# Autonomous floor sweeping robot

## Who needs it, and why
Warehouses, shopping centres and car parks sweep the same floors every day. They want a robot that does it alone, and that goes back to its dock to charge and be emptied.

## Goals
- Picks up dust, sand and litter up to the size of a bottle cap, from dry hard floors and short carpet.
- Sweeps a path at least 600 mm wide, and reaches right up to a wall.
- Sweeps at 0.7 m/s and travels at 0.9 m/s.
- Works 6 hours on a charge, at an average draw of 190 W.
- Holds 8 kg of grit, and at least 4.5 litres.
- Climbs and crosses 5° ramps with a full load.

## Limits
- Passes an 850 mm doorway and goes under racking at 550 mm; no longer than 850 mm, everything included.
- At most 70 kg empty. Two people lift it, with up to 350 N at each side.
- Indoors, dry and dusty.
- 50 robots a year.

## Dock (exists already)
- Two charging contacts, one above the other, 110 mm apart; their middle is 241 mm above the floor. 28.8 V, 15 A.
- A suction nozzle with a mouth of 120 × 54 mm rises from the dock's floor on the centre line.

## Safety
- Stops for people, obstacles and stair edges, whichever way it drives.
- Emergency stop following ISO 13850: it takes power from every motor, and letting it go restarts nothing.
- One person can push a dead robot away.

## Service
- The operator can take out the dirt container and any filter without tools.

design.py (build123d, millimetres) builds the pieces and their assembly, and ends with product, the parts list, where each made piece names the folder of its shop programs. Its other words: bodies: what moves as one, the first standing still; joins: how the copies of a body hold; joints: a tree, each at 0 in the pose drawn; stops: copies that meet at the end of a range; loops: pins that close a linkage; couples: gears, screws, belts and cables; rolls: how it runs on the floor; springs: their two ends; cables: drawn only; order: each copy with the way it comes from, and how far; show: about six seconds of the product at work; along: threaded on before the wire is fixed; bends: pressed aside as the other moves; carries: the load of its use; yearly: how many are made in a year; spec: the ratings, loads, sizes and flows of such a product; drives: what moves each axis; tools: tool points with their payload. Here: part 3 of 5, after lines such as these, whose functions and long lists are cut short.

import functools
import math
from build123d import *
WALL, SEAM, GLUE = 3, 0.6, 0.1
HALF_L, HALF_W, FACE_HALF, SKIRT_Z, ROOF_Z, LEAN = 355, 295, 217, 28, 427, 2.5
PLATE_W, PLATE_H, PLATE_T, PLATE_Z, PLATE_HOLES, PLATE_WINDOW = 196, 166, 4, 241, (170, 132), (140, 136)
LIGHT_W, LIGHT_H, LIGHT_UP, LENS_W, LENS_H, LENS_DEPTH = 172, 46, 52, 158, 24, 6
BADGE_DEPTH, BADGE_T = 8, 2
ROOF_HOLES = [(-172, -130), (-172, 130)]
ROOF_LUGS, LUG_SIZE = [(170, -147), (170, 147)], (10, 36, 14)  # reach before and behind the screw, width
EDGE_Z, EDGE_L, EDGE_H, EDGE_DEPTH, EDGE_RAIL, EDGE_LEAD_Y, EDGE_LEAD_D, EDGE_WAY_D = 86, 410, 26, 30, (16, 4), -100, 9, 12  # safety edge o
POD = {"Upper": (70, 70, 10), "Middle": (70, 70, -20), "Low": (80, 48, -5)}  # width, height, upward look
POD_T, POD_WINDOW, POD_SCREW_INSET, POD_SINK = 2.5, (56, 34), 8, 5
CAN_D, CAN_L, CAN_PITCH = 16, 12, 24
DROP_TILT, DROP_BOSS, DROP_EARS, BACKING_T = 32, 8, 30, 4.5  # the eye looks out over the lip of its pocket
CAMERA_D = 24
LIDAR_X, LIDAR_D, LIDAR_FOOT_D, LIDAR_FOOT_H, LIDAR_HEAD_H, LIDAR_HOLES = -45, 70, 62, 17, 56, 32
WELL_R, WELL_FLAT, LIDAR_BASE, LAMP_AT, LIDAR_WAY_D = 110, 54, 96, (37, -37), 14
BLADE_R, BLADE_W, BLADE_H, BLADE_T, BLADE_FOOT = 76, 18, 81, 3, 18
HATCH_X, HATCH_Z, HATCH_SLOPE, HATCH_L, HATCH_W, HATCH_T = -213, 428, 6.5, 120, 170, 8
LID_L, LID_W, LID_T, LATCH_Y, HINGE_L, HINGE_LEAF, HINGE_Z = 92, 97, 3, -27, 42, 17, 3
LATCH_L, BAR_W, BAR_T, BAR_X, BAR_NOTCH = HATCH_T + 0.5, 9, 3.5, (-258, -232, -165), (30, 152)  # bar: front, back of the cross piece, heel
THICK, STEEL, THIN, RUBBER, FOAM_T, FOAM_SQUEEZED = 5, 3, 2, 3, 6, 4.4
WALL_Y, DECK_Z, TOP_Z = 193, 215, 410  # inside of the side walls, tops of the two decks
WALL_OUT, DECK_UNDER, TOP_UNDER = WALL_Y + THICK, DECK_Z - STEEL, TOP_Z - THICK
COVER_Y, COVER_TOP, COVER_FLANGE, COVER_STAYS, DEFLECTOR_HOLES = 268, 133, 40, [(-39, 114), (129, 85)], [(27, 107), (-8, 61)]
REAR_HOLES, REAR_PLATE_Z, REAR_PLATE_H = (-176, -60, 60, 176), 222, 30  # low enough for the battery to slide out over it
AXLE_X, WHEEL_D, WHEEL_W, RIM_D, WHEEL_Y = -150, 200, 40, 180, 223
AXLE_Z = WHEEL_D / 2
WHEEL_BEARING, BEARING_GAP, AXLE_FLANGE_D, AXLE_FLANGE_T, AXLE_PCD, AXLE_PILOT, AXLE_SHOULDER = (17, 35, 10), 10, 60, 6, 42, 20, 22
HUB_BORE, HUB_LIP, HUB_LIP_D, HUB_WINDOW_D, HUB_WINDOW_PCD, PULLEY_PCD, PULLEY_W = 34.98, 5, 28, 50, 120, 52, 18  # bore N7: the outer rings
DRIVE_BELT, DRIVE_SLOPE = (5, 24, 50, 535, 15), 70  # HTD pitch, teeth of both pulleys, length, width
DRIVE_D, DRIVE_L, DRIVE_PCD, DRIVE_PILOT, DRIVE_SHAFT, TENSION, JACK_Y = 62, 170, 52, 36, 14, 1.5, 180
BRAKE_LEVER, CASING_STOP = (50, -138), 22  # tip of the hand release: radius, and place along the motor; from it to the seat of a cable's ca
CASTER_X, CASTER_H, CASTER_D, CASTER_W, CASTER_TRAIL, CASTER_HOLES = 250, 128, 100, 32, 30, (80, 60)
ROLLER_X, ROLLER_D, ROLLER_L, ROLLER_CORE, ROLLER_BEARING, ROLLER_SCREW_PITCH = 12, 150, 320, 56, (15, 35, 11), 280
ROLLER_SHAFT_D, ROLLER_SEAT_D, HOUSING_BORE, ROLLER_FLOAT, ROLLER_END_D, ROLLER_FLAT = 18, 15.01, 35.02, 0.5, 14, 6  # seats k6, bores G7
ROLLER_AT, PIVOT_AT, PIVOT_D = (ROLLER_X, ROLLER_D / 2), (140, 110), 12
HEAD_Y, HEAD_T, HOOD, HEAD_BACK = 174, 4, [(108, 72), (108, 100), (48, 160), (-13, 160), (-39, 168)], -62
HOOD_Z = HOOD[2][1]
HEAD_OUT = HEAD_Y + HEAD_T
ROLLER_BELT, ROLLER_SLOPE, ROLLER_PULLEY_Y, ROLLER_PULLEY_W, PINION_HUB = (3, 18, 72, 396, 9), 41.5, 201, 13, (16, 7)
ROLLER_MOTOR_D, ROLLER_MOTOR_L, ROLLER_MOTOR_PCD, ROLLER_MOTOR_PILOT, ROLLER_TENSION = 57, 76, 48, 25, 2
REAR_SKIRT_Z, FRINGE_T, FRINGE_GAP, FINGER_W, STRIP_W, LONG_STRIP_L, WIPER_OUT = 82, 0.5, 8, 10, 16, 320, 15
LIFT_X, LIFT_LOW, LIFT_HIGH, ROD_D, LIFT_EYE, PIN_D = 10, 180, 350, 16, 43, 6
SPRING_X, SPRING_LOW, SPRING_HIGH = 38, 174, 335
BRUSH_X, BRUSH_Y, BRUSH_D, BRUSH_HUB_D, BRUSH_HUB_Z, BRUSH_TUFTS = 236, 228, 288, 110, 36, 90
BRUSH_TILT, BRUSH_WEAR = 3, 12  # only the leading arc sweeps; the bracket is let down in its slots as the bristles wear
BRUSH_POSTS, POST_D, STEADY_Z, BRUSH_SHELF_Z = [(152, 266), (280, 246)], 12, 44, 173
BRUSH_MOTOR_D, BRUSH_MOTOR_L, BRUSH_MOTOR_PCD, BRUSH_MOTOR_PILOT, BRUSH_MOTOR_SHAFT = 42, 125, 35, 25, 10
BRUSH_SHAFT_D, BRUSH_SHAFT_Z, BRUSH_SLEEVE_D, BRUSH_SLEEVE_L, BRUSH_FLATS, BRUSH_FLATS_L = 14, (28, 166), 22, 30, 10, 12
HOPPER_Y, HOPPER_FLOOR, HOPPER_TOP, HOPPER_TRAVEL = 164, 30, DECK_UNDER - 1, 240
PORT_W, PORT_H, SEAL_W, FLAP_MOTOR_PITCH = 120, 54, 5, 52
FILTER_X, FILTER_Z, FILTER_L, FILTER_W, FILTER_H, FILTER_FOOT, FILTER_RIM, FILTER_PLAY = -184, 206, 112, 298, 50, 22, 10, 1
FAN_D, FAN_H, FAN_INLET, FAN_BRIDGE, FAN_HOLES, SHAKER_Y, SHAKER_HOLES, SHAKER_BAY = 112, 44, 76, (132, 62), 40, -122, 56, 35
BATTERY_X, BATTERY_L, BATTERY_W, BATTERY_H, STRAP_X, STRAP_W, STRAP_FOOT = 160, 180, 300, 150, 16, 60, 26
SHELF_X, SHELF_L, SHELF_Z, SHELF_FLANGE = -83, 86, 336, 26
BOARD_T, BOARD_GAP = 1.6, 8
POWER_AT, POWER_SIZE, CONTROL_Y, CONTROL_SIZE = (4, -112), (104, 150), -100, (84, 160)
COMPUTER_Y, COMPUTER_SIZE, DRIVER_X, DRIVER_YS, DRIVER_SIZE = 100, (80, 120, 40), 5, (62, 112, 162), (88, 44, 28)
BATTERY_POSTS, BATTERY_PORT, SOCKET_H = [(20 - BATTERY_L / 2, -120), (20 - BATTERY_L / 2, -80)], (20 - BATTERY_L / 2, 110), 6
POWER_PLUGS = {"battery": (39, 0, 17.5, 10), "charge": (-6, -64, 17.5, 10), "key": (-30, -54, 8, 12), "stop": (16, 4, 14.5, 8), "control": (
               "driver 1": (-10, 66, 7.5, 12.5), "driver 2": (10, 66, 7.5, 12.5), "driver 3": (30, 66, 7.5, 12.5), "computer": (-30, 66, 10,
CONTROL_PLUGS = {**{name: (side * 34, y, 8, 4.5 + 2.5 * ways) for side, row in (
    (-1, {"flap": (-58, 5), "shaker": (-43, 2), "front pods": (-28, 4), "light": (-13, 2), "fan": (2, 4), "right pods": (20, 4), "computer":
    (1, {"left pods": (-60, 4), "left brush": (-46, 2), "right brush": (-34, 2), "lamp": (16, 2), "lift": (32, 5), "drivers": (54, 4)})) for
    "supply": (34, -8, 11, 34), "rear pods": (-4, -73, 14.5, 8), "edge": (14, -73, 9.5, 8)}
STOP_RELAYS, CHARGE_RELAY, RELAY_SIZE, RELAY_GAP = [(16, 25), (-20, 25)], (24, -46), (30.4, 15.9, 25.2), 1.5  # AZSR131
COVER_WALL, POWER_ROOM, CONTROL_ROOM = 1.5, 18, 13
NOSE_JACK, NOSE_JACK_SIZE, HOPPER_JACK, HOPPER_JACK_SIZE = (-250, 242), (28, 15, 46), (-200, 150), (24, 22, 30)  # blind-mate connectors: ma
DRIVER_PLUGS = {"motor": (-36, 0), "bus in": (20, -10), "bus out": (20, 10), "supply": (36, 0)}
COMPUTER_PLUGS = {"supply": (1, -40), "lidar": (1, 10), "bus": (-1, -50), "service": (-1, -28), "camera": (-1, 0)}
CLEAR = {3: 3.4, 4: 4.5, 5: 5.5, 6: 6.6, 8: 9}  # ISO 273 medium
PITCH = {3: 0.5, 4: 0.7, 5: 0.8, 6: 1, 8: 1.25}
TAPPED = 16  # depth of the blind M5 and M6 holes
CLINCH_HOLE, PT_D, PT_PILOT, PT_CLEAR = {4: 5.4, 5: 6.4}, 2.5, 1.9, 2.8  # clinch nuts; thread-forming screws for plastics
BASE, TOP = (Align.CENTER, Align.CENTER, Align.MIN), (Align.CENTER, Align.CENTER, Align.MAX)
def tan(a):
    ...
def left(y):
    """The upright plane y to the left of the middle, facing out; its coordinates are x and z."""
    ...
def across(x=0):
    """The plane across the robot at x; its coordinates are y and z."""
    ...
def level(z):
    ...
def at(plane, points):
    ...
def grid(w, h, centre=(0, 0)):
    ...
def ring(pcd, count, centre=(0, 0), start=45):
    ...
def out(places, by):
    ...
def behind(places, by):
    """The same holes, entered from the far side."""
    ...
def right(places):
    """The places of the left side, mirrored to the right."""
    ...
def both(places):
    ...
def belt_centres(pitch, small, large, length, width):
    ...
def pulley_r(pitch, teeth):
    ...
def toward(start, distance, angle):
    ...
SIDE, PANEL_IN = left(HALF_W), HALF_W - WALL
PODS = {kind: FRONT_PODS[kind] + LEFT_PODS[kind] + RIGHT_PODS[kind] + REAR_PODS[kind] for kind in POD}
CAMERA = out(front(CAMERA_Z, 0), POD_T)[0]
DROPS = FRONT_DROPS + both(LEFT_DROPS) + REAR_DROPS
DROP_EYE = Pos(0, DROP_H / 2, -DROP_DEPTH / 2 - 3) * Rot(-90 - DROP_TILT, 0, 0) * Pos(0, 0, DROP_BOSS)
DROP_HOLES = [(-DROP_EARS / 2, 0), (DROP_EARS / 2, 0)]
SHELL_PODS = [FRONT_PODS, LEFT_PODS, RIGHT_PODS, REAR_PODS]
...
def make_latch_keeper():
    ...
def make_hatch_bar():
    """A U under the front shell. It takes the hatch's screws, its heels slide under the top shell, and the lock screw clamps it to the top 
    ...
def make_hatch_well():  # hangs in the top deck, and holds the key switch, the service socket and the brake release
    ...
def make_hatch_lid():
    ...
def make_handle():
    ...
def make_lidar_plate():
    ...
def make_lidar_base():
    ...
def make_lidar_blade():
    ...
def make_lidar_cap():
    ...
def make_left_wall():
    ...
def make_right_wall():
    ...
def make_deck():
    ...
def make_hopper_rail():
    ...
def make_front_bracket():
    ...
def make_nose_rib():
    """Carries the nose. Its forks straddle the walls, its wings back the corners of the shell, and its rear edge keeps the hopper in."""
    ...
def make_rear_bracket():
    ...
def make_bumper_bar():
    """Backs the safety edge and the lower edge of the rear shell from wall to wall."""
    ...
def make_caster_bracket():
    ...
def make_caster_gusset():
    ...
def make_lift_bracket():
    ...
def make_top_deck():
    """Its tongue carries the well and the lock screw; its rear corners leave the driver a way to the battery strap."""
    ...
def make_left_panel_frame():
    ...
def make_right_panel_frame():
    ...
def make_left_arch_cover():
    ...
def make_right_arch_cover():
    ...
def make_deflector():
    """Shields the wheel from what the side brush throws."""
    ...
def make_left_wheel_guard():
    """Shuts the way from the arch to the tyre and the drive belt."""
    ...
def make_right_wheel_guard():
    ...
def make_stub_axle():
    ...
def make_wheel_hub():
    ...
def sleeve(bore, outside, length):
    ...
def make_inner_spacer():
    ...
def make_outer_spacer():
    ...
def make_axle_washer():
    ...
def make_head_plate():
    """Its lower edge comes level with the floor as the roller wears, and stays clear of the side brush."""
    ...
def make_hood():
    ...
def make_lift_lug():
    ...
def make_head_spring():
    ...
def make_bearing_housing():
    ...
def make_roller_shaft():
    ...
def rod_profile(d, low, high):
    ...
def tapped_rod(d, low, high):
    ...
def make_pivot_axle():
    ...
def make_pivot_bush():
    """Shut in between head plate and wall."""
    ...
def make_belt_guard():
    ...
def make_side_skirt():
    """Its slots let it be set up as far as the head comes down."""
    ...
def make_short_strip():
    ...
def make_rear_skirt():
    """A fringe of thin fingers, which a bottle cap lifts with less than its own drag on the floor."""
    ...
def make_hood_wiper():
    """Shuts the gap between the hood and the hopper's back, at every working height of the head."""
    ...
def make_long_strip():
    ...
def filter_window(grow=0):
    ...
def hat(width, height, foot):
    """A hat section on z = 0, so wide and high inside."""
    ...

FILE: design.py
def make_brush_post():
    return tapped_rod(POST_D, 0, POST_L)


BRUSH_BORE = (BRUSH_MOTOR_SHAFT + 0.05, 22)


def brush_shaft_profile():
    (low, high), r = BRUSH_SHAFT_Z, BRUSH_SHAFT_D / 2 - 0.03
    return [*rod_profile(2 * r, low, high)[:3], (r, high - BRUSH_SLEEVE_L), (BRUSH_SLEEVE_D / 2, high - BRUSH_SLEEVE_L), *rod_profile(BRUSH_SLEEVE_D, low, high)[3:]]


def make_brush_shaft():
    (low, high), sleeve_r = BRUSH_SHAFT_Z, BRUSH_SLEEVE_D / 2
    with BuildPart() as part:
        turned(brush_shaft_profile())
        blind([Pos(0, 0, high)], *BRUSH_BORE)
        blind(behind([Pos()], -low), 6, TAPPED)
        with Locations((0, BRUSH_FLATS / 2 + 2, low), (0, -BRUSH_FLATS / 2 - 2, low)):
            Box(20, 4, BRUSH_FLATS_L, align=BASE, mode=Mode.SUBTRACT)
        blind(at(Plane.XZ.offset(sleeve_r), [(0, BRUSH_SET_Z)]), 5, sleeve_r)
    return part.part


# ================================================================ electrics
def make_battery_tray():
    length = BATTERY_L / 2 + 2 * THIN
    with BuildPart() as part:
        extrude(left(0) * bent([(-length, 22), (-length, 0), (length, 0), (length, 22)], THIN), BATTERY_W / 2 - 30, both=True)
        with Locations((STRAP_X, 0)):
            Box(STRAP_W, BATTERY_W + 2 * STRAP_FOOT + 2, THIN, align=BASE)
        drilled(at(Plane.XY, STRAP_HOLES), CLEAR[5], THIN)
    return part.part


def make_battery_strap():
    with BuildPart() as part:
        extrude(across(STRAP_X) * hat(BATTERY_W + 1, BATTERY_H + FOAM_SQUEEZED, STRAP_FOOT + 0.5), STRAP_W / 2, both=True)
        drilled(at(Plane.XY, STRAP_HOLES), CLEAR[5], THIN)
    return part.part


def make_battery_pad():
    with BuildPart() as part:
        extrude(rounded(STRAP_W - 4, BATTERY_W - 20, 4), -FOAM_T)
    return part.part


def make_shelf():
    with BuildPart() as part:
        line = [(WALL_Y, SHELF_Z - SHELF_FLANGE), (WALL_Y, SHELF_Z), (-WALL_Y, SHELF_Z), (-WALL_Y, SHELF_Z - SHELF_FLANGE)]
        extrude(across(SHELF_X) * bent(line, STEEL), SHELF_L / 2, both=True)
        drilled(both(SHELF_SCREWS), CLINCH_HOLE[4], THICK + STEEL)
        drilled(BOARD_POSTS[4:] + at(COMPUTER, COMPUTER_HOLES), 3, STEEL)
    return part.part


def board(size, holes):
    with BuildPart() as part:
        extrude(rounded(*size, 3), BOARD_T)
        drilled(at(Plane.XY, holes), 3.2, BOARD_T)
    return part.part


def make_power_board():
    return board(POWER_SIZE, POWER_HOLES)


def make_control_board():
    return board(CONTROL_SIZE, CONTROL_HOLES)


def board_cover(size, holes, plugs, room):
    """Keeps dust and swarf off a board; the plugs pass through windows, and the board's screws hold it."""
    top = BOARD_T + room + COVER_WALL
    with BuildPart() as part:
        extrude(level(top) * rounded(size[0] + 1 + 2 * COVER_WALL, size[1] + 1 + 2 * COVER_WALL, 5), 1 - top - BOARD_GAP)
        extrude(level(top - COVER_WALL) * rounded(size[0] + 1, size[1] + 1, 3.5), -top - BOARD_GAP, mode=Mode.SUBTRACT)
        with Locations(*[(x, y, BOARD_T) for x, y in holes]):
            Cylinder(4.5, room, align=BASE)
        blind(at(level(top), holes), 6.6, top - BOARD_T - THIN)
        drilled(at(Plane.XY, holes), CLEAR[3], top)
        for x, y, w, h in plugs.values():
            extrude(level(top) * rounded(w, h, 1, (x, y)), -COVER_WALL, mode=Mode.SUBTRACT)
    return part.part

def make_power_cover():  # two hoods stand over the relays
    roof, rise = BOARD_T + POWER_ROOM, RELAY_SIZE[2] + RELAY_GAP - POWER_ROOM
    with BuildPart() as part:
        add(board_cover(POWER_SIZE, POWER_HOLES, POWER_PLUGS, POWER_ROOM))
        for (x0, y), (x1, _) in (STOP_RELAYS, (CHARGE_RELAY, CHARGE_RELAY)):
            w, h, centre = abs(x1 - x0) + RELAY_SIZE[0] + 2 * RELAY_GAP, RELAY_SIZE[1] + 2 * RELAY_GAP, ((x0 + x1) / 2, y)
            extrude(level(roof + COVER_WALL) * rounded(w + 2 * COVER_WALL, h + 2 * COVER_WALL, 1 + COVER_WALL, centre), rise)
            extrude(level(roof) * rounded(w, h, 1, centre), rise, mode=Mode.SUBTRACT)
    return part.part


def make_control_cover():
    return board_cover(CONTROL_SIZE, CONTROL_HOLES, CONTROL_PLUGS, CONTROL_ROOM)


# ================================================================ standard parts
def hex_socket(z, size, depth):
    with BuildPart() as part:
        with BuildSketch(level(z)):
            RegularPolygon(size / 2, 6, major_radius=False)
        extrude(amount=-depth)
    return part.part


def shank(d, length):
    return [(0, -length), (0.38 * d, -length), (d / 2, 0.12 * d - length)]


@functools.cache
def button_screw(d, length):  # ISO 7380
    head, key, high = {3: 5.7, 4: 7.6, 5: 9.5, 6: 10.5, 8: 14}[d] / 2, {3: 2, 4: 2.5, 5: 3, 6: 4, 8: 5}[d], 0.55 * d
    with BuildPart() as part:
        turned([*shank(d, length), (d / 2, 0), (head, 0), (head, 0.15 * high), (0.9 * head, 0.45 * high), (0.65 * key, high), (0, high)])
        add(hex_socket(high, key, 0.6 * high), mode=Mode.SUBTRACT)
    return part.part


@functools.cache
def cap_screw(d, length):  # ISO 4762
    head, key = {4: 7, 5: 8.5, 6: 10}[d] / 2, d - 1
    with BuildPart() as part:
        turned([*shank(d, length), (d / 2, 0), (head, 0), (head, 0.9 * d), (head - 0.1 * d, d), (0, d)])
        add(hex_socket(d, key, 0.55 * d), mode=Mode.SUBTRACT)
    return part.part


@functools.cache
def sunk_screw(d, length):  # ISO 10642, and the same head on the screws for plastics
    with BuildPart() as part:
        turned([*shank(d, length), (d / 2, -0.62 * d), (1.12 * d, 0), (0, 0)])
        add(hex_socket(0, 0.62 * d, 0.44 * d), mode=Mode.SUBTRACT)
    return part.part


@functools.cache
def set_screw(d, length):  # ISO 4026
    with BuildPart() as part:
        turned([*shank(d, length), (d / 2, 0), (0, 0)])
        add(hex_socket(0, d / 2, 0.39 * length), mode=Mode.SUBTRACT)
    return part.part


def nut(d, flats, height, collar=0):
    with BuildPart() as part:
        add(hex_socket(height, flats, height))
        if collar:
            Cylinder(0.47 * flats, height + collar, align=BASE)
        Hole(d / 2)
    return part.part


def hex_screw(d, length, flats, head):  # ISO 4017
    with BuildPart() as part:
        add(hex_socket(head, flats, head))
        turned([*shank(d, length), (d / 2, 0), (0, 0)])
    return part.part


def thumb_screw():  # DIN 653 M5 x 10
    with BuildPart() as part:
        turned([*shank(5, 10), (2.5, 0), (10, 0), (10, 3.5), (9.5, 4), (0, 4)])
    return part.part


def ring_terminal():  # DIN 46234 4-6
    with BuildPart() as part:
        Cylinder(4, 1, align=BASE)
        Box(12, 5, 1, align=(Align.MIN, Align.CENTER, Align.MIN))
        with Locations(Pos(13, 0, 2.8) * Rot(0, 90, 0)):
            Cylinder(2.9, 8)
        Hole(2.15)
    return part.part


def clinch_nut(d):
    neck, head = CLINCH_HOLE[d] / 2, {4: 7.9, 5: 8.7}[d] / 2
    with BuildPart() as part:
        turned([(d / 2, -0.9), (neck, -0.9), (neck, 0), (head, 0), (head, 2), (d / 2, 2)])
    return part.part


def weld_stud():  # ISO 13918 PT
    with BuildPart() as part:
        Cylinder(2, 16, align=BASE)
        Cylinder(2.75, 0.8, align=BASE)
    return part.part


STAY_STUD, STAY_THREAD = {3: 4, 4: 6}, 10


def standoff(d, flats, length):
    with BuildPart() as part:
        add(hex_socket(length, flats, length))
        Cylinder(d / 2, STAY_STUD[d], align=TOP)
        blind([Pos(0, 0, length)], d, min(STAY_THREAD, length - 1))
    return part.part


def standoff_threads(d, length):
    return [thread(d, (0, 0, 0), (0, 0, -STAY_STUD[d]), True), thread(d, (0, 0, length), (0, 0, length - min(STAY_THREAD, length - 1)))]


def thread(d, start, end, male=False, pitch=None):
    return {"male": male, "d": d, "pitch": pitch or PITCH[d], "from": list(start), "to": list(end)}


def tapped(d, points, z0, z1):
    return [thread(d, (*p, z0), (*p, z1)) for p in points]


def bearing_ring(bore, outside, width, seat):
    with BuildPart() as part:
        add(sleeve(bore, outside, width))
        chamfer(part.edges().filter_by(GeomType.CIRCLE).group_by(SortBy.RADIUS)[seat], 0.4)
    return part.part


def inner_ring(bore, outside, width):
    return bearing_ring(bore, bore + 0.32 * (outside - bore), width, 0)


def outer_ring(bore, outside, width):
    return bearing_ring(bore + 0.32 * (outside - bore) + 0.4, outside, width, -1)


def flanged_bush(bore, length):  # ISO 3547 sizes, flange on z = 0
    with BuildPart() as part:
        turned([(bore / 2, 1 - length), (bore / 2 + 1, 1 - length), (bore / 2 + 1, 0), (bore / 2 + 4, 0), (bore / 2 + 4, 1), (bore / 2, 1)])
    return part.part


def clip_bush(bore):
    """Slit, so that its barb can close to pass the plate."""
    r = bore / 2
    with BuildPart() as part:
        turned([(r, -STEEL - 2), (r + 0.8, -STEEL - 2), (r + 1.4, -STEEL - 0.1), (r + 1, -STEEL - 0.1), (r + 1, 0), (r + 3, 0), (r + 3, 1), (r, 1)])
        Box(bore, 2.6, 12, align=(Align.MIN, Align.CENTER, Align.CENTER), mode=Mode.SUBTRACT)
    return part.part


def clevis_pin(grip):  # ISO 2341, grooved for DIN 6799 5
    r = PIN_D / 2
    with BuildPart() as part:
        turned([(0, -grip - 3), (r - 0.5, -grip - 3), (r, -grip - 2.5), (r, -grip - 0.75), (2.5, -grip - 0.75), (2.5, -grip), (r, -grip), (r, 0), (5, 0), (5, 2), (0, 2)])
    return part.part


def e_clip():
    with BuildPart() as part:
        add(sleeve(5, 11, 0.7))
        Box(6, 4.1, 2, align=(Align.MIN, Align.CENTER, Align.CENTER), mode=Mode.SUBTRACT)
    return part.part


def grommet(d):
    r = d / 2
    with BuildPart() as part:
        turned([(r - 2, -STEEL - 2), (r, -STEEL - 2), (r + 0.8, -STEEL), (r, -STEEL), (r, 0), (r + 2.5, 0), (r + 2.5, 1.5), (r - 2, 1.5)])
    return part.part


# ================================================================ bought drives; a motor's face is z = 0 and its shaft points up
def motor_case(sections, pilot, shaft, pcd, size):
    """sections: (diameter, length) from the face back."""
    with BuildPart() as part:
        z = 0
        for d, length in sections:
            with Locations((0, 0, z)):
                Cylinder(d / 2, length, align=TOP)
            z -= length
        Cylinder(pilot / 2, 2, align=BASE)
        blind([Pos(0, 0, 2)], shaft + 0.1, 16)
        blind(at(Plane.XY, ring(pcd, 4)), size, 10)
    return part.part


def motor_shaft(d, length, flat, start=3):
    """The flat faces +y."""
    with BuildPart() as part:
        with Locations((0, 0, length)):
            Cylinder(d / 2, length + 13.9, align=TOP)
        with Locations((0, flat, start)):
            Box(d, d, length, align=(Align.CENTER, Align.MIN, Align.MIN), mode=Mode.SUBTRACT)
    return part.part


def drive_motor():
    """Planetary gearbox, motor, brake with its release lever, and encoder. A casing stop stands on each side of the lever, so that one motor serves left and right."""
    with BuildPart() as part:
        add(motor_case([(DRIVE_D, 52), (57, 72), (60, 28), (44, DRIVE_L - 152)], DRIVE_PILOT, DRIVE_SHAFT, DRIVE_PCD, 5))
        with Locations((0, 0, BRAKE_LEVER[1])):
            Box(8, BRAKE_LEVER[0] + 4, 8, align=(Align.CENTER, Align.MIN, Align.CENTER))
            with GridLocations(2 * CASING_STOP - 3, 0, 2, 1):
                Box(3, BRAKE_LEVER[0] + 4, 8, align=(Align.CENTER, Align.MIN, Align.CENTER))
        drilled([Pos(side * CASING_STOP, *BRAKE_LEVER) * Rot(0, side * 90, 0) for side in (-1, 1)], 2, 3)
    return part.part


def drive_shaft():
    with BuildPart() as part:
        add(motor_shaft(DRIVE_SHAFT, WHEEL_Y - WALL_Y, DRIVE_SHAFT))
        with Locations((0, 0, WHEEL_Y - WALL_Y - PULLEY_W + 1)):
            Box(5, DRIVE_SHAFT / 2 + 2, 16, align=(Align.CENTER, Align.MIN, Align.MIN))  # key DIN 6885 5 x 5
    return part.part


def pulley_blank(pitch, teeth, width):
    r = pulley_r(pitch, teeth)
    with BuildPart() as part:
        with BuildSketch():
            Circle(r)
            with PolarLocations(r, teeth):
                SlotOverall(0.84 * pitch, 0.6 * pitch, mode=Mode.SUBTRACT)
        extrude(amount=width)
    return part.part


def stock_pulley(pitch, teeth, width, bore, set_size, flanged=True, hub=None):
    """The set screw lies in the hub (diameter, length), or else well under the roots of the teeth."""
    r = pulley_r(pitch, teeth)
    with BuildPart() as part:
        add(pulley_blank(pitch, teeth, width))
        if flanged:
            with Locations((0, 0, 0.5), (0, 0, width - 0.5)):
                Cylinder(r + 2.5, 1)
        if hub:
            with Locations((0, 0, width)):
                Cylinder(hub[0] / 2, hub[1], align=BASE)
        Hole(bore / 2)
        blind([Pos(0, r, width + hub[1] / 2 if hub else width / 2) * Rot(-90, 0, 0)], set_size, r)
    return part.part


def motor_pulley():
    with BuildPart() as part:
        add(stock_pulley(*DRIVE_BELT[:2], PULLEY_W, DRIVE_SHAFT, 4))
        Box(5, DRIVE_SHAFT / 2 + 2.3, PULLEY_W, align=(Align.CENTER, Align.MIN, Align.MIN), mode=Mode.SUBTRACT)
    return part.part


def wheel_pulley():
    with BuildPart() as part:
        with Locations((0, 0, -PULLEY_W)):
            add(pulley_blank(DRIVE_BELT[0], DRIVE_BELT[2], PULLEY_W))
        Cylinder(WHEEL_BEARING[1] / 2 - 0.05, BEARING_SEAT, align=BASE)
        Hole(15)
        drilled(at(Plane.XY, ring(PULLEY_PCD, 4)), CLEAR[5], PULLEY_W)
        blind(behind(at(Plane.XY, ring(PULLEY_PCD, 4)), PULLEY_W), 9.5, 6)
    return part.part


def belt(pitch, small, large, length, width):
    """Round the large pulley at the origin and the small one on +x; its teeth lie in the grooves and aren't drawn."""
    centres, faces = belt_centres(pitch, small, large, length, width), []
    lean = math.degrees(math.acos((large - small) * pitch / 2 / math.pi / centres))
    for back in (0.35 * pitch, 0):
        with BuildSketch() as sketch:
            rims = [(0, pulley_r(pitch, large) + back), (centres, pulley_r(pitch, small) + back)]
            for x, r in rims:
                with Locations((x, 0)):
                    Circle(r)
            Polygon(*[toward((x, 0), r, -lean) for x, r in rims], *[toward((x, 0), r, lean) for x, r in rims[::-1]], align=None)
        faces.append(sketch.sketch)
    with BuildPart() as part:
        extrude(faces[0], width / 2, both=True)
        extrude(faces[1], width / 2, both=True, mode=Mode.SUBTRACT)
    return part.part


def tyre():
    with BuildPart() as part:
        add(sleeve(RIM_D + GLUE, WHEEL_D, WHEEL_W))
        fillet(part.edges().filter_by(GeomType.CIRCLE).group_by(SortBy.RADIUS)[-1], 4)
    return part.part


def caster_plate():
    with BuildPart() as part:
        extrude(rounded(CASTER_HOLES[0] + 22, CASTER_HOLES[1] + 22, 10), -STEEL)
        drilled(at(Plane.XY, grid(*CASTER_HOLES)), CLEAR[8], STEEL)
        turned([(0, -STEEL), (10, -STEEL), (10, -14), (18, -14), (18, -17), (0, -17)])
    return part.part


def caster_fork():
    axle, cheek = CASTER_D / 2 - CASTER_H, CASTER_W / 2 + 1
    with BuildPart() as part:
        turned([(10.05, -STEEL - 0.05), (33, -STEEL - 0.05), (35, -21), (18.5, -21), (18.5, -13.95), (10.05, -13.95)])
        for y in (-cheek - STEEL, cheek):
            extrude(left(y + STEEL) * outline([(-26, -20, 0), (CASTER_TRAIL - 8, axle - 12, 10), (CASTER_TRAIL + 14, axle - 12, 10), (28, -20, 0)]), -STEEL)
        with Locations(Pos(CASTER_TRAIL, 0, axle) * Rot(90, 0, 0)):
            Cylinder(6, 2 * cheek + 14)
    return part.part


def caster_wheel():
    with BuildPart() as part:
        Cylinder(CASTER_D / 2, CASTER_W)
        fillet(part.edges().filter_by(GeomType.CIRCLE), 6)
        Cylinder(12, CASTER_W + 1.6)
        Hole(6.05)
    return part.part


def roller_brush():
    """A half shell with four rows of bristle; it is changed from below, with the shaft left in its bearings."""
    with BuildPart() as part:
        with BuildSketch(level(-ROLLER_L / 2)):
            Circle(ROLLER_CORE / 2)
            with PolarLocations(0, 4, 22.5, 180):
                Polygon((20, -3), (ROLLER_D / 2 - 0.25, -6), (ROLLER_D / 2 - 0.25, 6), (20, 3), align=None)
        extrude(amount=ROLLER_L)
        Hole(ROLLER_SHAFT_D / 2)
        split(bisect_by=Plane.ZX.offset(0.3))
        blind(ROLLER_SEATS, CLEAR[5], 15)
        blind(out(ROLLER_SEATS, 18), 10, 18)
    return part.part


def brush_disc():
    r, hub, rim = BRUSH_D / 2, BRUSH_HUB_D / 2, BRUSH_D / 2 * tan(BRUSH_TILT)
    with BuildPart() as part:
        turned([(r - 26, rim), (r, rim), (r, rim + 3), (hub, 27), (hub, BRUSH_HUB_Z - 3), (hub - 3, BRUSH_HUB_Z), (16, BRUSH_HUB_Z), (16, BRUSH_SHAFT_Z[0] + BRUSH_FLATS_L),
                (0, BRUSH_SHAFT_Z[0] + BRUSH_FLATS_L), (0, BRUSH_SHAFT_Z[0] - 0.5), (hub - 12, BRUSH_SHAFT_Z[0] - 0.5), (hub - 12, 20)])
        with BuildSketch():
            with PolarLocations(0, BRUSH_TUFTS):
                Polygon((hub + 12, -0.2), (r + 1, -1.2), (r + 1, 1.2), (hub + 12, 0.2), align=None)
        extrude(amount=BRUSH_HUB_Z, mode=Mode.SUBTRACT)
        with BuildSketch():
            Circle(BRUSH_SHAFT_D / 2 + 0.1)
            Rectangle(20, BRUSH_FLATS + 0.2, mode=Mode.INTERSECT)
        extrude(amount=50, mode=Mode.SUBTRACT)
    return part.part


def actuator_case():
    """The eye is the origin; the rod leaves downward."""
    with BuildPart() as part:
        with Locations(Rot(90, 0, 0)):
            Cylinder(9, LIFT_EYE)
        Box(18, 18, 14, align=TOP)
        extrude(level(-12) * rounded(60, 36, 17, (-13, 0)), -28)
        with Locations((0, 0, -40)):
            Cylinder(12, 86, align=TOP)
        with Locations((-27, 0, -40)):
            Cylinder(14.5, 62, align=TOP)
        blind([Pos(0, 0, -126) * Rot(180, 0, 0)], ROD_D + 0.1, 76)
        drilled([Rot(90, 0, 0)], PIN_D + 0.1, LIFT_EYE)
    return part.part


def actuator_rod():
    with BuildPart() as part:
        with Locations((0, 0, -8)):
            Cylinder(ROD_D / 2, 98, align=BASE)
        drilled([Rot(90, 0, 0)], PIN_D + 0.1, ROD_D)
    return part.part


def flap_motor():
    with BuildPart() as part:
        extrude(rounded(22, FLAP_MOTOR_PITCH + 14, 6), THIN)
        extrude(rounded(32, 40, 4), 24)
        with Locations(Pos(0, 0, 15) * Rot(0, -90, 0)):
            Cylinder(12.2, 48, align=BASE)
        blind([Rot(180, 0, 0)], 6.1, 14)
        drilled(at(Plane.XY, [(0, -FLAP_MOTOR_PITCH / 2), (0, FLAP_MOTOR_PITCH / 2)]), CLEAR[4], THIN)
    return part.part


def fan_stator():
    with BuildPart() as part:
        Cylinder(28, 12, align=TOP)
        Cylinder(14, 34, align=TOP)
        blind(at(Plane.XY, ring(FAN_HOLES, 4)), 4, 8)
    return part.part


def fan_impeller():
    top = THIN + FAN_H + 3.9
    with BuildPart() as part:
        turned([(FAN_INLET / 2, THIN), (FAN_D / 2, THIN), (FAN_D / 2, 2 * THIN), (FAN_INLET / 2, 2 * THIN)])
        turned([(0, 24), (24, 24), (26, top - THIN), (FAN_D / 2, top - THIN), (FAN_D / 2, top), (14.05, top), (14.05, 27.9), (0, 27.9)])
        with BuildSketch(level(2 * THIN)):
            with PolarLocations(47, 7):
                Rectangle(30, 1.6, rotation=-62)
        extrude(amount=top - 3 * THIN)
    return part.part


def filter_element():
    with BuildPart() as part:
        extrude(rounded(FILTER_L, FILTER_W, 4), FILTER_H)
        chamfer(part.faces().sort_by(Axis.Z)[-1].edges(), 3.8)
        extrude(level(FILTER_H) * filter_window(), -8, mode=Mode.SUBTRACT)
        with BuildSketch():
            with GridLocations(0, 12, 1, 23):
                Rectangle(FILTER_L - 26, 7)
        extrude(amount=FILTER_H - 11, mode=Mode.SUBTRACT)
    return part.part


def shaker():
    with BuildPart() as part:
        extrude(rounded(SHAKER_HOLES + 14, 22, 4), STEEL)
        with Locations(Pos(0, 0, 16) * Rot(0, 90, 0)):
            Cylinder(14, SHAKER_HOLES - 14)
        drilled(at(Plane.XY, [(-SHAKER_HOLES / 2, 0), (SHAKER_HOLES / 2, 0)]), CLEAR[4], STEEL)
    return part.part


# ================================================================ bought sensors and electrics
def ranger():
    with BuildPart() as part:
        with Locations((-CAN_PITCH / 2, 0, 0.5), (CAN_PITCH / 2, 0, 0.5)):
            Cylinder(CAN_D / 2, CAN_L - 3.5, align=TOP)
        with Locations((0, 0, 4 - CAN_L)):
            Box(44, 20, BOARD_T, align=TOP)
            Box(20, 8, 8, align=TOP)
    return part.part


def drop_sensor():
    with BuildPart() as part:
        Box(22, 16, 7, align=BASE)
        extrude(rounded(DROP_EARS + 7, 8, 3), THIN)
        Cylinder(4, DROP_BOSS - 2, align=TOP)
        sunk(at(level(THIN), DROP_HOLES), PT_D, THIN)
    return part.part


def edge_rail():
    width, height = EDGE_RAIL
    with BuildPart() as part:
        extrude(across() * outline([(1 - width / 2, 0, 0), (width / 2 - 1, 0, 0), (width / 2, height, 0), (-width / 2, height, 0)]), EDGE_L / 2, both=True)
        sunk(at(level(height), [(y, 0) for y in REAR_HOLES]), 4, height)
        drilled([Pos(EDGE_LEAD_Y, 0)], EDGE_LEAD_D, height)
    return part.part


def safety_edge():
    """A rubber profile with a contact strip in its nose, which clips over the rail."""
    (width, height), half = EDGE_RAIL, EDGE_H / 2
    with BuildPart() as part:
        section = [(-half, 0, 0), (1 - width / 2, 0, 0), (-width / 2, height, 0), (width / 2, height, 0), (width / 2 - 1, 0, 0), (half, 0, 0), (half - 3, EDGE_DEPTH, 9), (3 - half, EDGE_DEPTH, 9)]
        extrude(across() * outline(section), EDGE_L / 2, both=True)
        extrude(across() * rounded(EDGE_H - 11, EDGE_DEPTH - 13, 5, (0, EDGE_DEPTH / 2 + 1)), EDGE_L / 2 - 3, both=True, mode=Mode.SUBTRACT)
    return part.part


def drawer_socket(size):
    """The mating face is x = 0; it is screwed to the wall on its -y side."""
    length, width, height = size
    with BuildPart() as part:
        Box(*size, align=(Align.MIN, Align.CENTER, Align.CENTER))
        loft([across() * rounded(width - 3, height - 3, 2), across(2) * rounded(width - 6, height - 6, 1)], mode=Mode.SUBTRACT)
        extrude(across() * rounded(width - 6, height - 6, 1), 8, mode=Mode.SUBTRACT)
        blind(at(left(width / 2), [(length / 2, side * (height / 2 - 7)) for side in (-1, 1)]), 4, 8)
    return part.part


def drawer_plug(size):
    """Its insert floats, and finds the socket's funnel."""
    with BuildPart() as part:
        Box(*size, align=(Align.MAX, Align.CENTER, Align.CENTER))
        extrude(across() * rounded(size[1] - 6.6, size[2] - 6.6, 1), 7.5)
    return part.part


def nose_plug():
    with BuildPart() as part:
        add(drawer_plug(NOSE_JACK_SIZE))
        with Locations((0, 0, DECK_Z - NOSE_JACK[1])):
            Box(*NOSE_JACK_SIZE[:2], 10, align=(Align.MAX, Align.CENTER, Align.MIN))
        blind([NOSE_SOCKET.inverse() * s for s in NOSE_PLUG_SCREWS], 4, STEEL + 10)
    return part.part


def hopper_plug():
    length, width, height = HOPPER_JACK_SIZE
    foot = WALL_Y - width / 2 - HOPPER_Y - THIN
    with BuildPart() as part:
        add(drawer_plug(HOPPER_JACK_SIZE))
        with Locations((0, -width / 2, 0)):
            Box(length, 2, height, align=(Align.MAX, Align.MIN, Align.CENTER), mode=Mode.SUBTRACT)
        with Locations((0, foot, 0)):
            Box(length, foot, height, align=(Align.MAX, Align.MAX, Align.CENTER))
            Box(length, THIN, height + 26, align=(Align.MAX, Align.MAX, Align.CENTER))
        drilled([HOPPER_SOCKET.inverse() * s for s in HOPPER_PLUG_HOLES], CLEAR[4], THIN)
    return part.part


def camera():
    with BuildPart() as part:
        with Locations((0, 0, -14)):
            Sphere(17)
        Cylinder(CAMERA_D / 2, 30, mode=Mode.INTERSECT)
        with Locations((0, 0, -10)):
            Box(30, 26, 12, align=TOP)
    return part.part


def light_bar():
    with BuildPart() as part:
        extrude(level(1 - LENS_DEPTH) * rounded(LENS_W, LENS_H, 3), -4)
        extrude(level(LIGHT_BACK) * rounded(LENS_W + 8, LENS_H + 8, 3), -7)
        for hole in LIGHT_HOLES:
            extrude(level(LIGHT_BACK) * rounded(12, 8, 2, hole), -3)
        sunk(behind(at(Plane.XY, LIGHT_HOLES), 3 - LIGHT_BACK), PT_D, 3)
    return part.part


def lidar_foot():
    with BuildPart() as part:
        Cylinder(LIDAR_FOOT_D / 2, LIDAR_FOOT_H, align=BASE)
        Cylinder(10, LIDAR_FOOT_H + 24, align=BASE)
        blind(behind(at(Plane.XY, grid(LIDAR_HOLES, LIDAR_HOLES)), 0), 4, 10)
    return part.part


def lidar_head():
    r = LIDAR_D / 2
    with BuildPart() as part:
        Cylinder(r, LIDAR_HEAD_H, align=BASE)
        for k in range(1, 7):
            turned([(r - 1.5, 8 * k - 0.8), (r + 1, 8 * k - 1.2), (r + 1, 8 * k + 1.2), (r - 1.5, 8 * k + 0.8)], Mode.SUBTRACT)
        blind([Rot(180, 0, 0)], 20.1, 24)
        with Locations(Rot(0, 0, 215) * Pos(r, 0, 40)):
            Box(5, 22, 7, mode=Mode.SUBTRACT)
    return part.part


def lamp():
    with BuildPart() as part:
        Cylinder(7, 15, align=BASE)
        fillet(part.faces().sort_by(Axis.Z)[-1].edges(), 6)
        Cylinder(5, 10, align=TOP)
    return part.part


def stop_button():
    with BuildPart() as part:
        turned([(0, -38), (11, -38), (11, 0), (14.5, 0), (14.5, 6), (10, 6), (10, 10), (17, 12), (17, 22), (15, 24), (0, 25)])
    return part.part


def panel_unit(height, key):
    with BuildPart() as part:
        turned([(0, -32), (11, -32), (11, 0), (14, 0), (13, height), (0, height)])
        with Locations((0, 0, height)):
            Box(18, 3, 12, align=BASE) if key else Box(13, 6, 8, align=TOP, mode=Mode.SUBTRACT)
    return part.part


def brake_knob():
    """Pulled and turned, it holds both brakes open, so that a dead robot can be pushed."""
    with BuildPart() as part:
        turned([(0, -32), (11, -32), (11, 0), (14, 0), (13, 3), (4, 3), (4, 13), (10, 15), (10, 20), (0, 21)])
    return part.part


def hinge_leaf(knuckles):
    with BuildPart() as part:
        with Locations((0, 3.3, 0)):
            Box(HINGE_L, HINGE_LEAF - 3.3, HINGE_Z, align=(Align.CENTER, Align.MIN, Align.MIN))
        for x, length in knuckles:
            with Locations(Pos(x, 0, HINGE_Z + 0.1) * Rot(0, 90, 0)):
                Cylinder(3, length)
            with Locations((x, 0, 1)):
                Box(length, 4, HINGE_Z - 1, align=(Align.CENTER, Align.MIN, Align.MIN))
        with Locations(Pos(0, 0, HINGE_Z + 0.1) * Rot(0, 90, 0)):
            Cylinder(1.5, HINGE_L) if len(knuckles) > 1 else Cylinder(1.55, HINGE_L, mode=Mode.SUBTRACT)
        sunk(at(level(HINGE_Z), HINGE_HOLES), 3 if len(knuckles) == 1 else PT_D, HINGE_Z)
    return part.part


def latch_body():
    with BuildPart() as part:
        turned([(4.05, -LATCH_L), (8, -LATCH_L), (8, 0), (10, 0), (9.5, 2.5), (4.05, 2.5)])
    return part.part


def latch_knob():
    with BuildPart() as part:
        turned([(0, -LATCH_L - 0.05), (4, -LATCH_L - 0.05), (4, 2.6), (8, 2.6), (7, 9), (0, 9)])
        extrude(level(-LATCH_L) * rounded(5.5, 5.5, 0.5), -1.9)
        blind(behind([Pos()], LATCH_L + 2), 3, 8)
        extrude(across() * outline([(-9, 2.6, 0), (9, 2.6, 0), (12, 20, 2), (-7, 14, 3)]), 2.5, both=True)
    return part.part


def latch_cam():
    with BuildPart() as part:
        extrude(rounded(12, 28, 5, (0, 8)), 2)
        extrude(rounded(5.6, 5.6, 0.5), 2, mode=Mode.SUBTRACT)
    return part.part


def battery():
    with BuildPart() as part:
        Box(BATTERY_L, BATTERY_W, BATTERY_H, align=BASE)
        fillet(part.edges(), 5)
        extrude(across(BATTERY_L / 2) * rounded(120, 24, 10, (0, BATTERY_H - 30)), -18, mode=Mode.SUBTRACT)  # its grip
        with Locations(*[(x, y, BATTERY_H) for x, y in [*BATTERY_POSTS, BATTERY_PORT]]):
            Cylinder(7, 8, align=BASE)
    return part.part


def finned_unit(size, foot, holes, sockets):
    with BuildPart() as part:
        extrude(rounded(*foot, 3), THIN)
        Box(*size, align=BASE)
        with BuildSketch(level(size[2])):
            with GridLocations(0, 8, 1, int(size[1] / 8) - 1):
                Rectangle(size[0], 4)
        extrude(amount=-6, mode=Mode.SUBTRACT)
        drilled(at(Plane.XY, holes), CLEAR[3], THIN)
        with Locations(*sockets):
            Box(10, 14, 2 * SOCKET_H)
    return part.part


def computer():
    sockets = [Pos(side * COMPUTER_SIZE[0] / 2, y, COMPUTER_SIZE[2] / 2) * Rot(0, 90, 0) for side, y in COMPUTER_PLUGS.values()]
    return finned_unit(COMPUTER_SIZE, (COMPUTER_SIZE[0], COMPUTER_SIZE[1] + 24), COMPUTER_HOLES, sockets)


def motor_driver():
    return finned_unit(DRIVER_SIZE, (DRIVER_SIZE[0] + 22, DRIVER_SIZE[1]), DRIVER_HOLES, at(level(DRIVER_SIZE[2]), DRIVER_PLUGS.values()))


# ================================================================ fasteners: standard, thread, length, places
# Machine screws have a locking patch; set screws go in with thread locker.
FLIP, PT = Rot(180, 0, 0), "countersunk thread-forming screw for plastics"
BRUSHES = [BRUSH[0], TILT * Pos(BRUSH_X, BRUSH_Y) * Rot(0, 0, 180)]
DROP_SENSORS = [p * DROP_EYE for p in DROPS]
WHEELS, DRIVE_PULLEYS = both(WHEEL), both(DRIVE_PULLEY)
AXLE_WASHERS = both(out(AXLE, AXLE_L + 0.5))
DISC_WASHERS = behind(BRUSHES, 0.5 - BRUSH_SHAFT_Z[0])


def on_flat(place, z, flat, length):
    """A set screw whose tip bears on a flat that faces +y."""
    return place * Pos(0, flat + length, z) * Rot(-90, 0, 0)


SCREWS = {
    "Pod screw": (PT, PT_D, 10, POD_SCREWS),
    "Camera screw": (PT, PT_D, 10, CAMERA_SCREWS),
    "Hatch screw": (PT, PT_D, 12, HATCH_SCREWS),
    "Drop screw": (PT, PT_D, 8, [s for p in out(DROP_SENSORS, THIN) for s in at(p, DROP_HOLES)]),
    "Light screw": (PT, PT_D, 8, behind(at(LIGHT, LIGHT_HOLES), 3 - LIGHT_BACK)),
    "Keeper screw": ("ISO10642", 3, 8, KEEPER_SCREWS),
    "Hinge screw": (PT, PT_D, 8, HINGE_SCREWS),
    "Lid screw": ("ISO10642", 3, 6, LID_SCREWS),
    "Latch screw": ("ISO7380", 3, 6, out([LATCH_CAM], 2.8)),
    "Plate screw": ("ISO10642", 4, 12, PLATE_SCREWS),
    "Rear screw": ("ISO7380", 4, 10, REAR_SCREWS),
    "Edge screw": ("ISO10642", 4, 16, EDGE_SCREWS),
    "Panel screw": ("ISO10642", 3, 8, both(PANEL_SCREWS)),
    "Roof screw": ("ISO10642", 3, 10, ROOF_SCREWS),
    "Lug screw": ("ISO10642", 3, 25, LUG_SCREWS),
    "Handle screw": ("ISO7380", 6, 16, HANDLE_SCREWS),
    "Lidar screw": ("ISO7380", 4, 16, LIDAR_SCREWS),
    "Blade screw": ("ISO7380", 3, 10, BLADE_SCREWS),
    "Cap screw": ("ISO10642", 3, 6, CAP_SCREWS),
    "Top deck screw": ("ISO7380", 5, 10, TOP_SCREWS),
    "Panel frame screw": ("ISO10642", 4, 12, both(out(PANEL_STAY_AT, PANEL_IN - WALL_OUT))),
    "Cover screw": ("ISO7380", 4, 12, both(at(left(COVER_Y), COVER_STAYS))),
    "Deflector screw": ("ISO7380", 3, 5, both(DEFLECTOR_SCREWS)),
    "Wheel guard screw": ("ISO7380", 4, 6, both(WHEEL_GUARD_SCREWS)),
    "Axle screw": ("ISO10642", 5, 12, both(AXLE_SCREWS)),
    "Axle end screw": ("ISO7380", 6, 16, out(AXLE_WASHERS, 3)),
    "Pulley screw": ("ISO4762", 5, 20, both(PULLEY_SCREWS)),
    "Drive motor screw": ("ISO7380", 5, 12, both(DRIVE_SCREWS)),
    "Drive set screw": ("ISO4026", 4, 6, [on_flat(p, PULLEY_W / 2, DRIVE_SHAFT / 2 + 2, 6) for p in DRIVE_PULLEYS]),
    "Caster bolt": ("ISO7380", 8, 20, CASTER_BOLTS),
    "Housing screw": ("ISO4762", 4, 12, both(HOUSING_SCREWS)),
    "Roller screw": ("ISO4762", 5, 12, ROLLER_SCREWS),
    "Roller motor screw": ("ISO7380", 4, 10, ROLLER_MOTOR_SCREWS),
    "Roller set screw": ("ISO4026", 4, 10, [on_flat(ROLLER_PULLEY, ROLLER_PULLEY_W / 2, ROLLER_FLAT, 10)]),
    "Pinion set screw": ("ISO4026", 3, 4, [on_flat(ROLLER_PINION, ROLLER_PULLEY_W + PINION_HUB[1] / 2, 3.5, 4)]),
    "Guard screw": ("ISO7380", 4, 8, right(GUARD_SCREWS)),

    "Pivot screw": ("ISO7380", 6, 16, both(out(PIVOT, WALL_OUT - HEAD_OUT))),
    "Skirt screw": ("ISO7380", 4, 10, both(SIDE_SKIRT_SCREWS)),
    "Strip screw": ("ISO7380", 4, 8, REAR_SKIRT_SCREWS + WIPER_SCREWS),
    "Lip screw": ("ISO7380", 4, 8, LIP_SCREWS),
    "Socket screw": ("ISO7380", 4, 10, SOCKET_SCREWS),
    "Nose plug screw": ("ISO7380", 4, 10, NOSE_PLUG_SCREWS),
    "Hopper plug screw": ("ISO7380", 4, 6, out(HOPPER_PLUG_HOLES, THIN)),
    "Flap screw": ("ISO7380", 3, 14, FLAP_SCREWS),
    "Flap motor screw": ("ISO7380", 4, 8, out(FLAP_MOTOR_HOLES, THIN)),
    "Flap set screw": ("ISO4026", 4, 4, [on_flat(FLAP * FLIP, -FLAP_SET_Y, 2.5, 4)]),
    "Post screw": ("ISO7380", 6, 12, both(out(BRUSH_POST_AT, POST_L + STEEL) + behind(BRUSH_POST_AT, STEEL))),
    "Brush motor screw": ("ISO7380", 4, 10, both(BRUSH_MOTOR_SCREWS)),
    "Brush bracket screw": ("ISO7380", 5, 8, both(BRUSH_BOLT_AT)),
    "Brush set screw": ("ISO4026", 5, 6, [on_flat(p * FLIP, -BRUSH_SET_Z, BRUSH_MOTOR_SHAFT / 2 - 0.5, 6) for p in BRUSHES]),
    "Disc screw": ("ISO7380", 6, 12, out(DISC_WASHERS, 1.6)),
    "Filter screw": ("ISO7380", 3, 5, FILTER_SCREWS),
    "Bridge screw": ("ISO7380", 4, 8, out(FAN_BRIDGE_HOLES, THIN)),
    "Shaker screw": ("ISO7380", 4, 6, out(SHAKER_FEET, STEEL)),
    "Fan screw": ("ISO7380", 4, 8, FAN_SCREWS),
    "Strap screw": ("ISO7380", 5, 10, out(at(BATTERY, STRAP_HOLES), 2 * THIN)),
    "Shelf screw": ("ISO7380", 4, 10, both(SHELF_SCREWS)),
    "Board screw": ("ISO7380", 3, 8, out(BOARD_POSTS, BOARD_GAP + BOARD_T + THIN)),
    "Driver screw": ("ISO7380", 3, 5, DRIVER_SCREWS),
    "Computer screw": ("ISO7380", 3, 5, out(at(COMPUTER, COMPUTER_HOLES), THIN)),
}
CLINCHED = {"Hopper ramp": behind(LIP_SCREWS, 3 * THIN), "Left hopper side": behind(FLAP_MOTOR_HOLES + HOPPER_PLUG_HOLES, THIN), "Filter housing": behind(FAN_BRIDGE_HOLES, THIN),
            "Hood": behind(REAR_SKIRT_SCREWS, FRINGE_T + 2 * THIN) + behind(WIPER_SCREWS, 3 * THIN), "Shelf": behind(both(SHELF_SCREWS), THICK + STEEL),
            "Front bracket": behind(PLATE_SCREWS, PLATE_T + WALL + STEEL), "Rear bracket": behind(REAR_SCREWS, WALL + STEEL), "Bumper bar": behind(EDGE_SCREWS, EDGE_RAIL[1] + WALL + STEEL)}
NUT_HOSTS = [host for host, places in CLINCHED.items() for _ in places]
DECK_NUTS = behind(at(BATTERY, STRAP_HOLES), STEEL) + JACK_NUTS
BACKINGS = {"Square backing": [out(pods["Upper"] + pods["Middle"], -POD_T - WALL) for pods in SHELL_PODS], "Low backing": [out(pods["Low"], -POD_T - WALL) for pods in (FRONT_SEATS, *SHELL_PODS[1:])]}
PANEL_NUTS = behind([STOP, KEY_SWITCH, SERVICE_PORT, BRAKE_KNOB], WALL)
# On each contact stud a thick washer and a nut clamp the plate. On two of the four a ring terminal lies between that nut and a second one, under a spring washer, clear of all plastic.
CONTACT_STUDS, CONTACT_WASHERS, CONTACT_WASHER_T = behind(STUDS, 0), behind(STUDS, PLATE_T), 1.6
TERMINALS = out(CONTACT_WASHERS[:2], CONTACT_WASHER_T + 3.2)
TERMINAL_WASHERS = out(TERMINALS, 1)
CONTACT_NUTS = out(CONTACT_WASHERS, CONTACT_WASHER_T) + out(TERMINAL_WASHERS, 0.6)
PIN_CLIPS = [p * Pos(0, 0, -grip - 0.72) for p, grip in zip(LIFT_PINS, 2 * PIN_GRIP)]
ROOF_POST_L = ROOF_Z - WALL - TOP_Z
ROLLER_BEARINGS = both(out([ROLLER], ROLLER_BEARING_Y))
SIDE_SKIRTS = [Location(left(y)) for y in (HEAD_Y - RUBBER, -HEAD_Y)]
STEADIES = [TILT * Pos(BRUSH_X, -BRUSH_Y, STEADY_Z + STEEL / 2) * FLIP, TILT * Pos(BRUSH_X, BRUSH_Y, STEADY_Z + STEEL / 2)]
BEZELS = {kind: f"{kind} pod bezel" for kind in POD}


def screws(name):
    standard, d, length, places = SCREWS[name]
    screw = {"ISO7380": button_screw, "ISO4762": cap_screw, "ISO4026": set_screw}.get(standard, sunk_screw)(d, length)
    return [place * screw for place in places]


def copies(places, piece):
    return [place * piece for place in places]


def flat_at(y, x=0, z=0):
    return Location(left(y)) * Pos(x, z)


if __name__ == "__main__":
    home = Location()
    assembly = Compound(children=[
        home * make_deck(),  # Deck-1
        home * make_left_wall(),  # Left wall-1
        home * make_right_wall(),  # Right wall-1
        *copies(RAILS, make_hopper_rail()),  # Hopper rail
        Location(BUMPER.offset(-WALL)) * make_bumper_bar(),  # Bumper bar-1
        Location(REAR.offset(-WALL)) * make_rear_bracket(),  # Rear bracket-1
        CASTER * make_caster_bracket(),  # Caster bracket-1
        *copies([Pos(CASTER_X, 0) * Rot(0, 0, a) * Location(across()) for a in (180, 0)], make_caster_gusset()),  # Caster gusset
        *copies(DECK_NUTS, clinch_nut(5)),  # Deck nut
        *copies([flat_at(y, LIFT_X, DECK_Z) for y in (LIFT_EYE / 2 + 0.5, -LIFT_EYE / 2 - 0.5 - STEEL)], make_lift_bracket()),  # Lift bracket
        home * make_top_deck(),  # Top deck-1
        home * make_left_panel_frame(),  # Left panel frame-1
        home * make_right_panel_frame(),  # Right panel frame-1
        *copies(both(PANEL_STAY_AT), standoff(4, 8, PANEL_STAY_L)),  # Panel stay
        *copies(both(COVER_STAY_AT), standoff(4, 8, COVER_STAY_L)),  # Cover stay
        *copies(at(level(TOP_Z), ROOF_HOLES), standoff(3, 7, ROOF_POST_L)),  # Roof post
        *copies(at(level(DECK_Z), DECK_WAYS), grommet(GROMMET_D)),  # Grommet
        behind(EDGE_LEAD, WALL + STEEL)[0] * grommet(EDGE_LEAD_D),  # Lead grommet-1
        home * make_left_arch_cover(),  # Left arch cover-1
        home * make_right_arch_cover(),  # Right arch cover-1
        *copies([flat_at(COVER_Y - THIN - STEEL), flat_at(THIN - COVER_Y)], make_deflector()),  # Deflector
        home * make_left_wheel_guard(),  # Left wheel guard-1
        home * make_right_wheel_guard(),  # Right wheel guard-1

        home * make_front_shell(),  # Front shell-1
        home * make_top_shell(),  # Top shell-1
        home * make_rear_shell(),  # Rear shell-1
        home * make_pocket_rim(),  # Pocket rim-1
        *copies([Pos(0, y) for _, y in ROOF_LUGS], make_roof_lug()),  # Roof lug
        Location(BUMPER) * edge_rail(),  # Edge rail-1
        Location(BUMPER) * safety_edge(),  # Safety edge-1
        Location(DOCK.offset(-WALL)) * make_front_bracket(),  # Front bracket-1
        home * make_nose_rib(),  # Nose rib-1
        NOSE_SOCKET * nose_plug(),  # Nose plug-1
        NOSE_SOCKET * drawer_socket(NOSE_JACK_SIZE),  # Nose socket-1
        LOCK * thumb_screw(),  # Lock screw-1
        home * make_left_panel(),  # Left panel-1
        home * make_right_panel(),  # Right panel-1
        *copies(both([flat_at(HALF_W - BADGE_DEPTH, BADGE_X)]), make_name_plate()),  # Name plate
        *copies(PODS["Upper"], make_upper_pod_bezel()),  # Upper pod bezel
        *copies(PODS["Middle"], make_middle_pod_bezel()),  # Middle pod bezel
        *copies(PODS["Low"], make_low_pod_bezel()),  # Low pod bezel
        *copies(sum(BACKINGS["Square backing"], []), make_square_backing()),  # Square backing
        *copies(sum(BACKINGS["Low backing"], []), make_low_backing()),  # Low backing
        *copies(RANGERS, ranger()),  # Ultrasonic ranger
        *copies(DROPS, make_drop_pocket()),  # Drop pocket
        *copies(DROP_SENSORS, drop_sensor()),  # Drop sensor
        CAMERA * make_camera_bezel(),  # Camera bezel-1
        CAMERA * camera(),  # Camera-1
        LIGHT * make_light_bezel(),  # Light bezel-1
        LIGHT * light_bar(),  # Light bar-1
        Location(DOCK) * make_front_plate(),  # Front plate-1
        *copies(CONTACTS, make_charging_contact()),  # Charging contact
        *copies(CONTACT_STUDS, weld_stud()),  # Contact stud
        *copies(CONTACT_NUTS, nut(4, 7, 3.2)),  # Contact nut
        *copies(CONTACT_WASHERS, sleeve(4.3, 12, CONTACT_WASHER_T)),  # Contact washer
        *copies(TERMINALS, ring_terminal()),  # Ring terminal
        *copies(TERMINAL_WASHERS, sleeve(4.3, 9, 0.6)),  # Terminal washer
        *copies(HANDLES, make_handle()),  # Handle
        STOP * stop_button(),  # Stop button-1
        KEY_SWITCH * panel_unit(4, True),  # Key switch-1
        SERVICE_PORT * panel_unit(3, False),  # Service socket-1
        BRAKE_KNOB * brake_knob(),  # Brake release-1
        *copies(PANEL_NUTS, nut(22, 26, 4)),  # Panel nut
        home * make_hatch_bar(),  # Hatch bar-1
        home * make_hatch_frame(),  # Hatch frame-1
        home * make_hatch_well(),  # Hatch well-1
        HATCH * make_hatch_lid(),  # Hatch lid-1
        HINGE * hinge_leaf([(-14, 13.8), (14, 13.8)]),  # Fixed hinge leaf-1
        HINGE * Rot(0, 0, 180) * hinge_leaf([(0, 13.8)]),  # Lid hinge leaf-1
        LATCH * latch_body(),  # Latch body-1
        LATCH * latch_knob(),  # Latch knob-1
        behind([LATCH], LID_T)[0] * nut(16, 19, 3),  # Latch nut-1
        LATCH_CAM * latch_cam(),  # Latch cam-1
        LATCH_CAM * Pos(0, 0, 2) * sleeve(3.2, 9, 0.8),  # Latch washer-1
        HATCH * Pos(0, 0, -HATCH_T) * make_latch_keeper(),  # Latch keeper-1
        LIDAR * make_lidar_plate(),  # Lidar plate-1
        LIDAR * make_lidar_base(),  # Lidar base-1
        LIDAR * Pos(0, 0, WALL) * lidar_foot(),  # Lidar foot-1
        LIDAR * Pos(0, 0, WALL + LIDAR_FOOT_H + 0.1) * lidar_head(),  # Lidar head-1
        LIDAR * Pos(*LAMP_AT, 11) * lamp(),  # Status lamp-1
        *copies(BLADES, make_lidar_blade()),  # Lidar blade
        LIDAR * Pos(0, 0, BLADE_H) * make_lidar_cap(),  # Lidar cap-1

        *copies(both(AXLE), make_stub_axle()),  # Stub axle
        *copies(WHEELS, make_wheel_hub()),  # Wheel hub
        *copies(WHEELS, tyre()),  # Tyre
        *copies(WHEELS, wheel_pulley()),  # Wheel pulley
        *copies(WHEEL_BEARINGS, inner_ring(*WHEEL_BEARING)),  # Wheel bearing inner ring
        *copies(WHEEL_BEARINGS, outer_ring(*WHEEL_BEARING)),  # Wheel bearing outer ring
        *copies(out(WHEELS, BEARING_SEAT + WHEEL_BEARING[2]), make_inner_spacer()),  # Inner spacer
        *copies(out(WHEELS, BEARING_SEAT + WHEEL_BEARING[2]), make_outer_spacer()),  # Outer spacer
        *copies(AXLE_WASHERS, make_axle_washer()),  # Axle washer
        *copies(both(DRIVE), drive_motor()),  # Drive motor
        *copies(both(DRIVE_ROTOR), drive_shaft()),  # Drive motor shaft
        *copies(JACKS, hex_screw(5, 16, 8, 3.5)),  # Jack screw
        *copies(out(JACK_NUTS, 2), nut(5, 8, 4.7)),  # Jack nut
        *copies(DRIVE_PULLEYS, motor_pulley()),  # Motor pulley
        *copies([flat_at(side * (WHEEL_Y - PULLEY_W / 2), AXLE_X, AXLE_Z) * Rot(0, 0, DRIVE_SLOPE) for side in (1, -1)], belt(*DRIVE_BELT)),  # Drive belt
        CASTER * caster_plate(),  # Caster plate-1
        CASTER * caster_fork(),  # Caster fork-1
        flat_at(0, CASTER_X + CASTER_TRAIL, CASTER_D / 2) * caster_wheel(),  # Caster wheel-1
        *copies(behind(CASTER_BOLTS, 2 * STEEL), nut(8, 13, 6.8, 2.4)),  # Caster nut

        *copies([flat_at(HEAD_Y), flat_at(-HEAD_OUT)], make_head_plate()),  # Head plate
        home * make_hood(),  # Hood-1
        *copies([flat_at(y, LIFT_X, HOOD_Z) for y in (ROD_D / 2 + 0.5, -ROD_D / 2 - 0.5 - STEEL)], make_lift_lug()),  # Lift lug
        *copies(both(HOUSING), make_bearing_housing()),  # Bearing housing
        *copies(ROLLER_BEARINGS, inner_ring(*ROLLER_BEARING)),  # Roller bearing inner ring
        *copies(ROLLER_BEARINGS, outer_ring(*ROLLER_BEARING)),  # Roller bearing outer ring
        ROLLER * make_roller_shaft(),  # Roller shaft-1
        *copies(ROLLER_HALVES, roller_brush()),  # Roller brush
        ROLLER_MOTOR_CASE * motor_case([(ROLLER_MOTOR_D, ROLLER_MOTOR_L)], ROLLER_MOTOR_PILOT, 8, ROLLER_MOTOR_PCD, 4),  # Roller motor-1
        ROLLER_MOTOR * motor_shaft(8, ROLLER_MOTOR_SHAFT_L, 3.5),  # Roller motor shaft-1
        ROLLER_PULLEY * stock_pulley(ROLLER_BELT[0], ROLLER_BELT[2], ROLLER_PULLEY_W, ROLLER_END_D, 4, flanged=False),  # Roller pulley-1
        ROLLER_PINION * stock_pulley(*ROLLER_BELT[:2], ROLLER_PULLEY_W, 8, 3, hub=PINION_HUB),  # Roller pinion-1
        flat_at(-ROLLER_PULLEY_Y - ROLLER_PULLEY_W / 2, *ROLLER_AT) * Rot(0, 0, ROLLER_SLOPE) * belt(*ROLLER_BELT),  # Roller belt-1
        flat_at(-WALL_OUT) * make_belt_guard(),  # Belt guard-1
        flat_at(0, *PIVOT_AT) * make_pivot_axle(),  # Pivot axle-1
        *copies(both(PIVOT), make_pivot_bush()),  # Pivot bush
        *copies(SIDE_SKIRTS, make_side_skirt()),  # Side skirt
        *copies([SIDE_SKIRTS[0] * Pos(0, 0, -STEEL) * SKIRT_LINE, SIDE_SKIRTS[1] * Pos(0, 0, RUBBER) * SKIRT_LINE], make_short_strip()),  # Short strip
        REAR_SKIRT * make_rear_skirt(),  # Rear skirt-1
        WIPER * make_hood_wiper(),  # Hood wiper-1
        *copies(LONG_STRIPS, make_long_strip()),  # Long strip
        Pos(LIFT_X, 0, LIFT_HIGH) * actuator_case(),  # Lift actuator-1
        Pos(LIFT_X, 0, LIFT_LOW) * actuator_rod(),  # Lift rod-1
        *copies(LIFT_PINS[::2], clevis_pin(PIN_GRIP[0])),  # Rod pin
        *copies(LIFT_PINS[1::2], clevis_pin(PIN_GRIP[1])),  # Actuator pin
        *copies(PIN_CLIPS, e_clip()),  # Pin clip
        Pos(SPRING_X, 0, SPRING_LOW - SPRING_HOOK) * make_head_spring(),  # Head spring-1
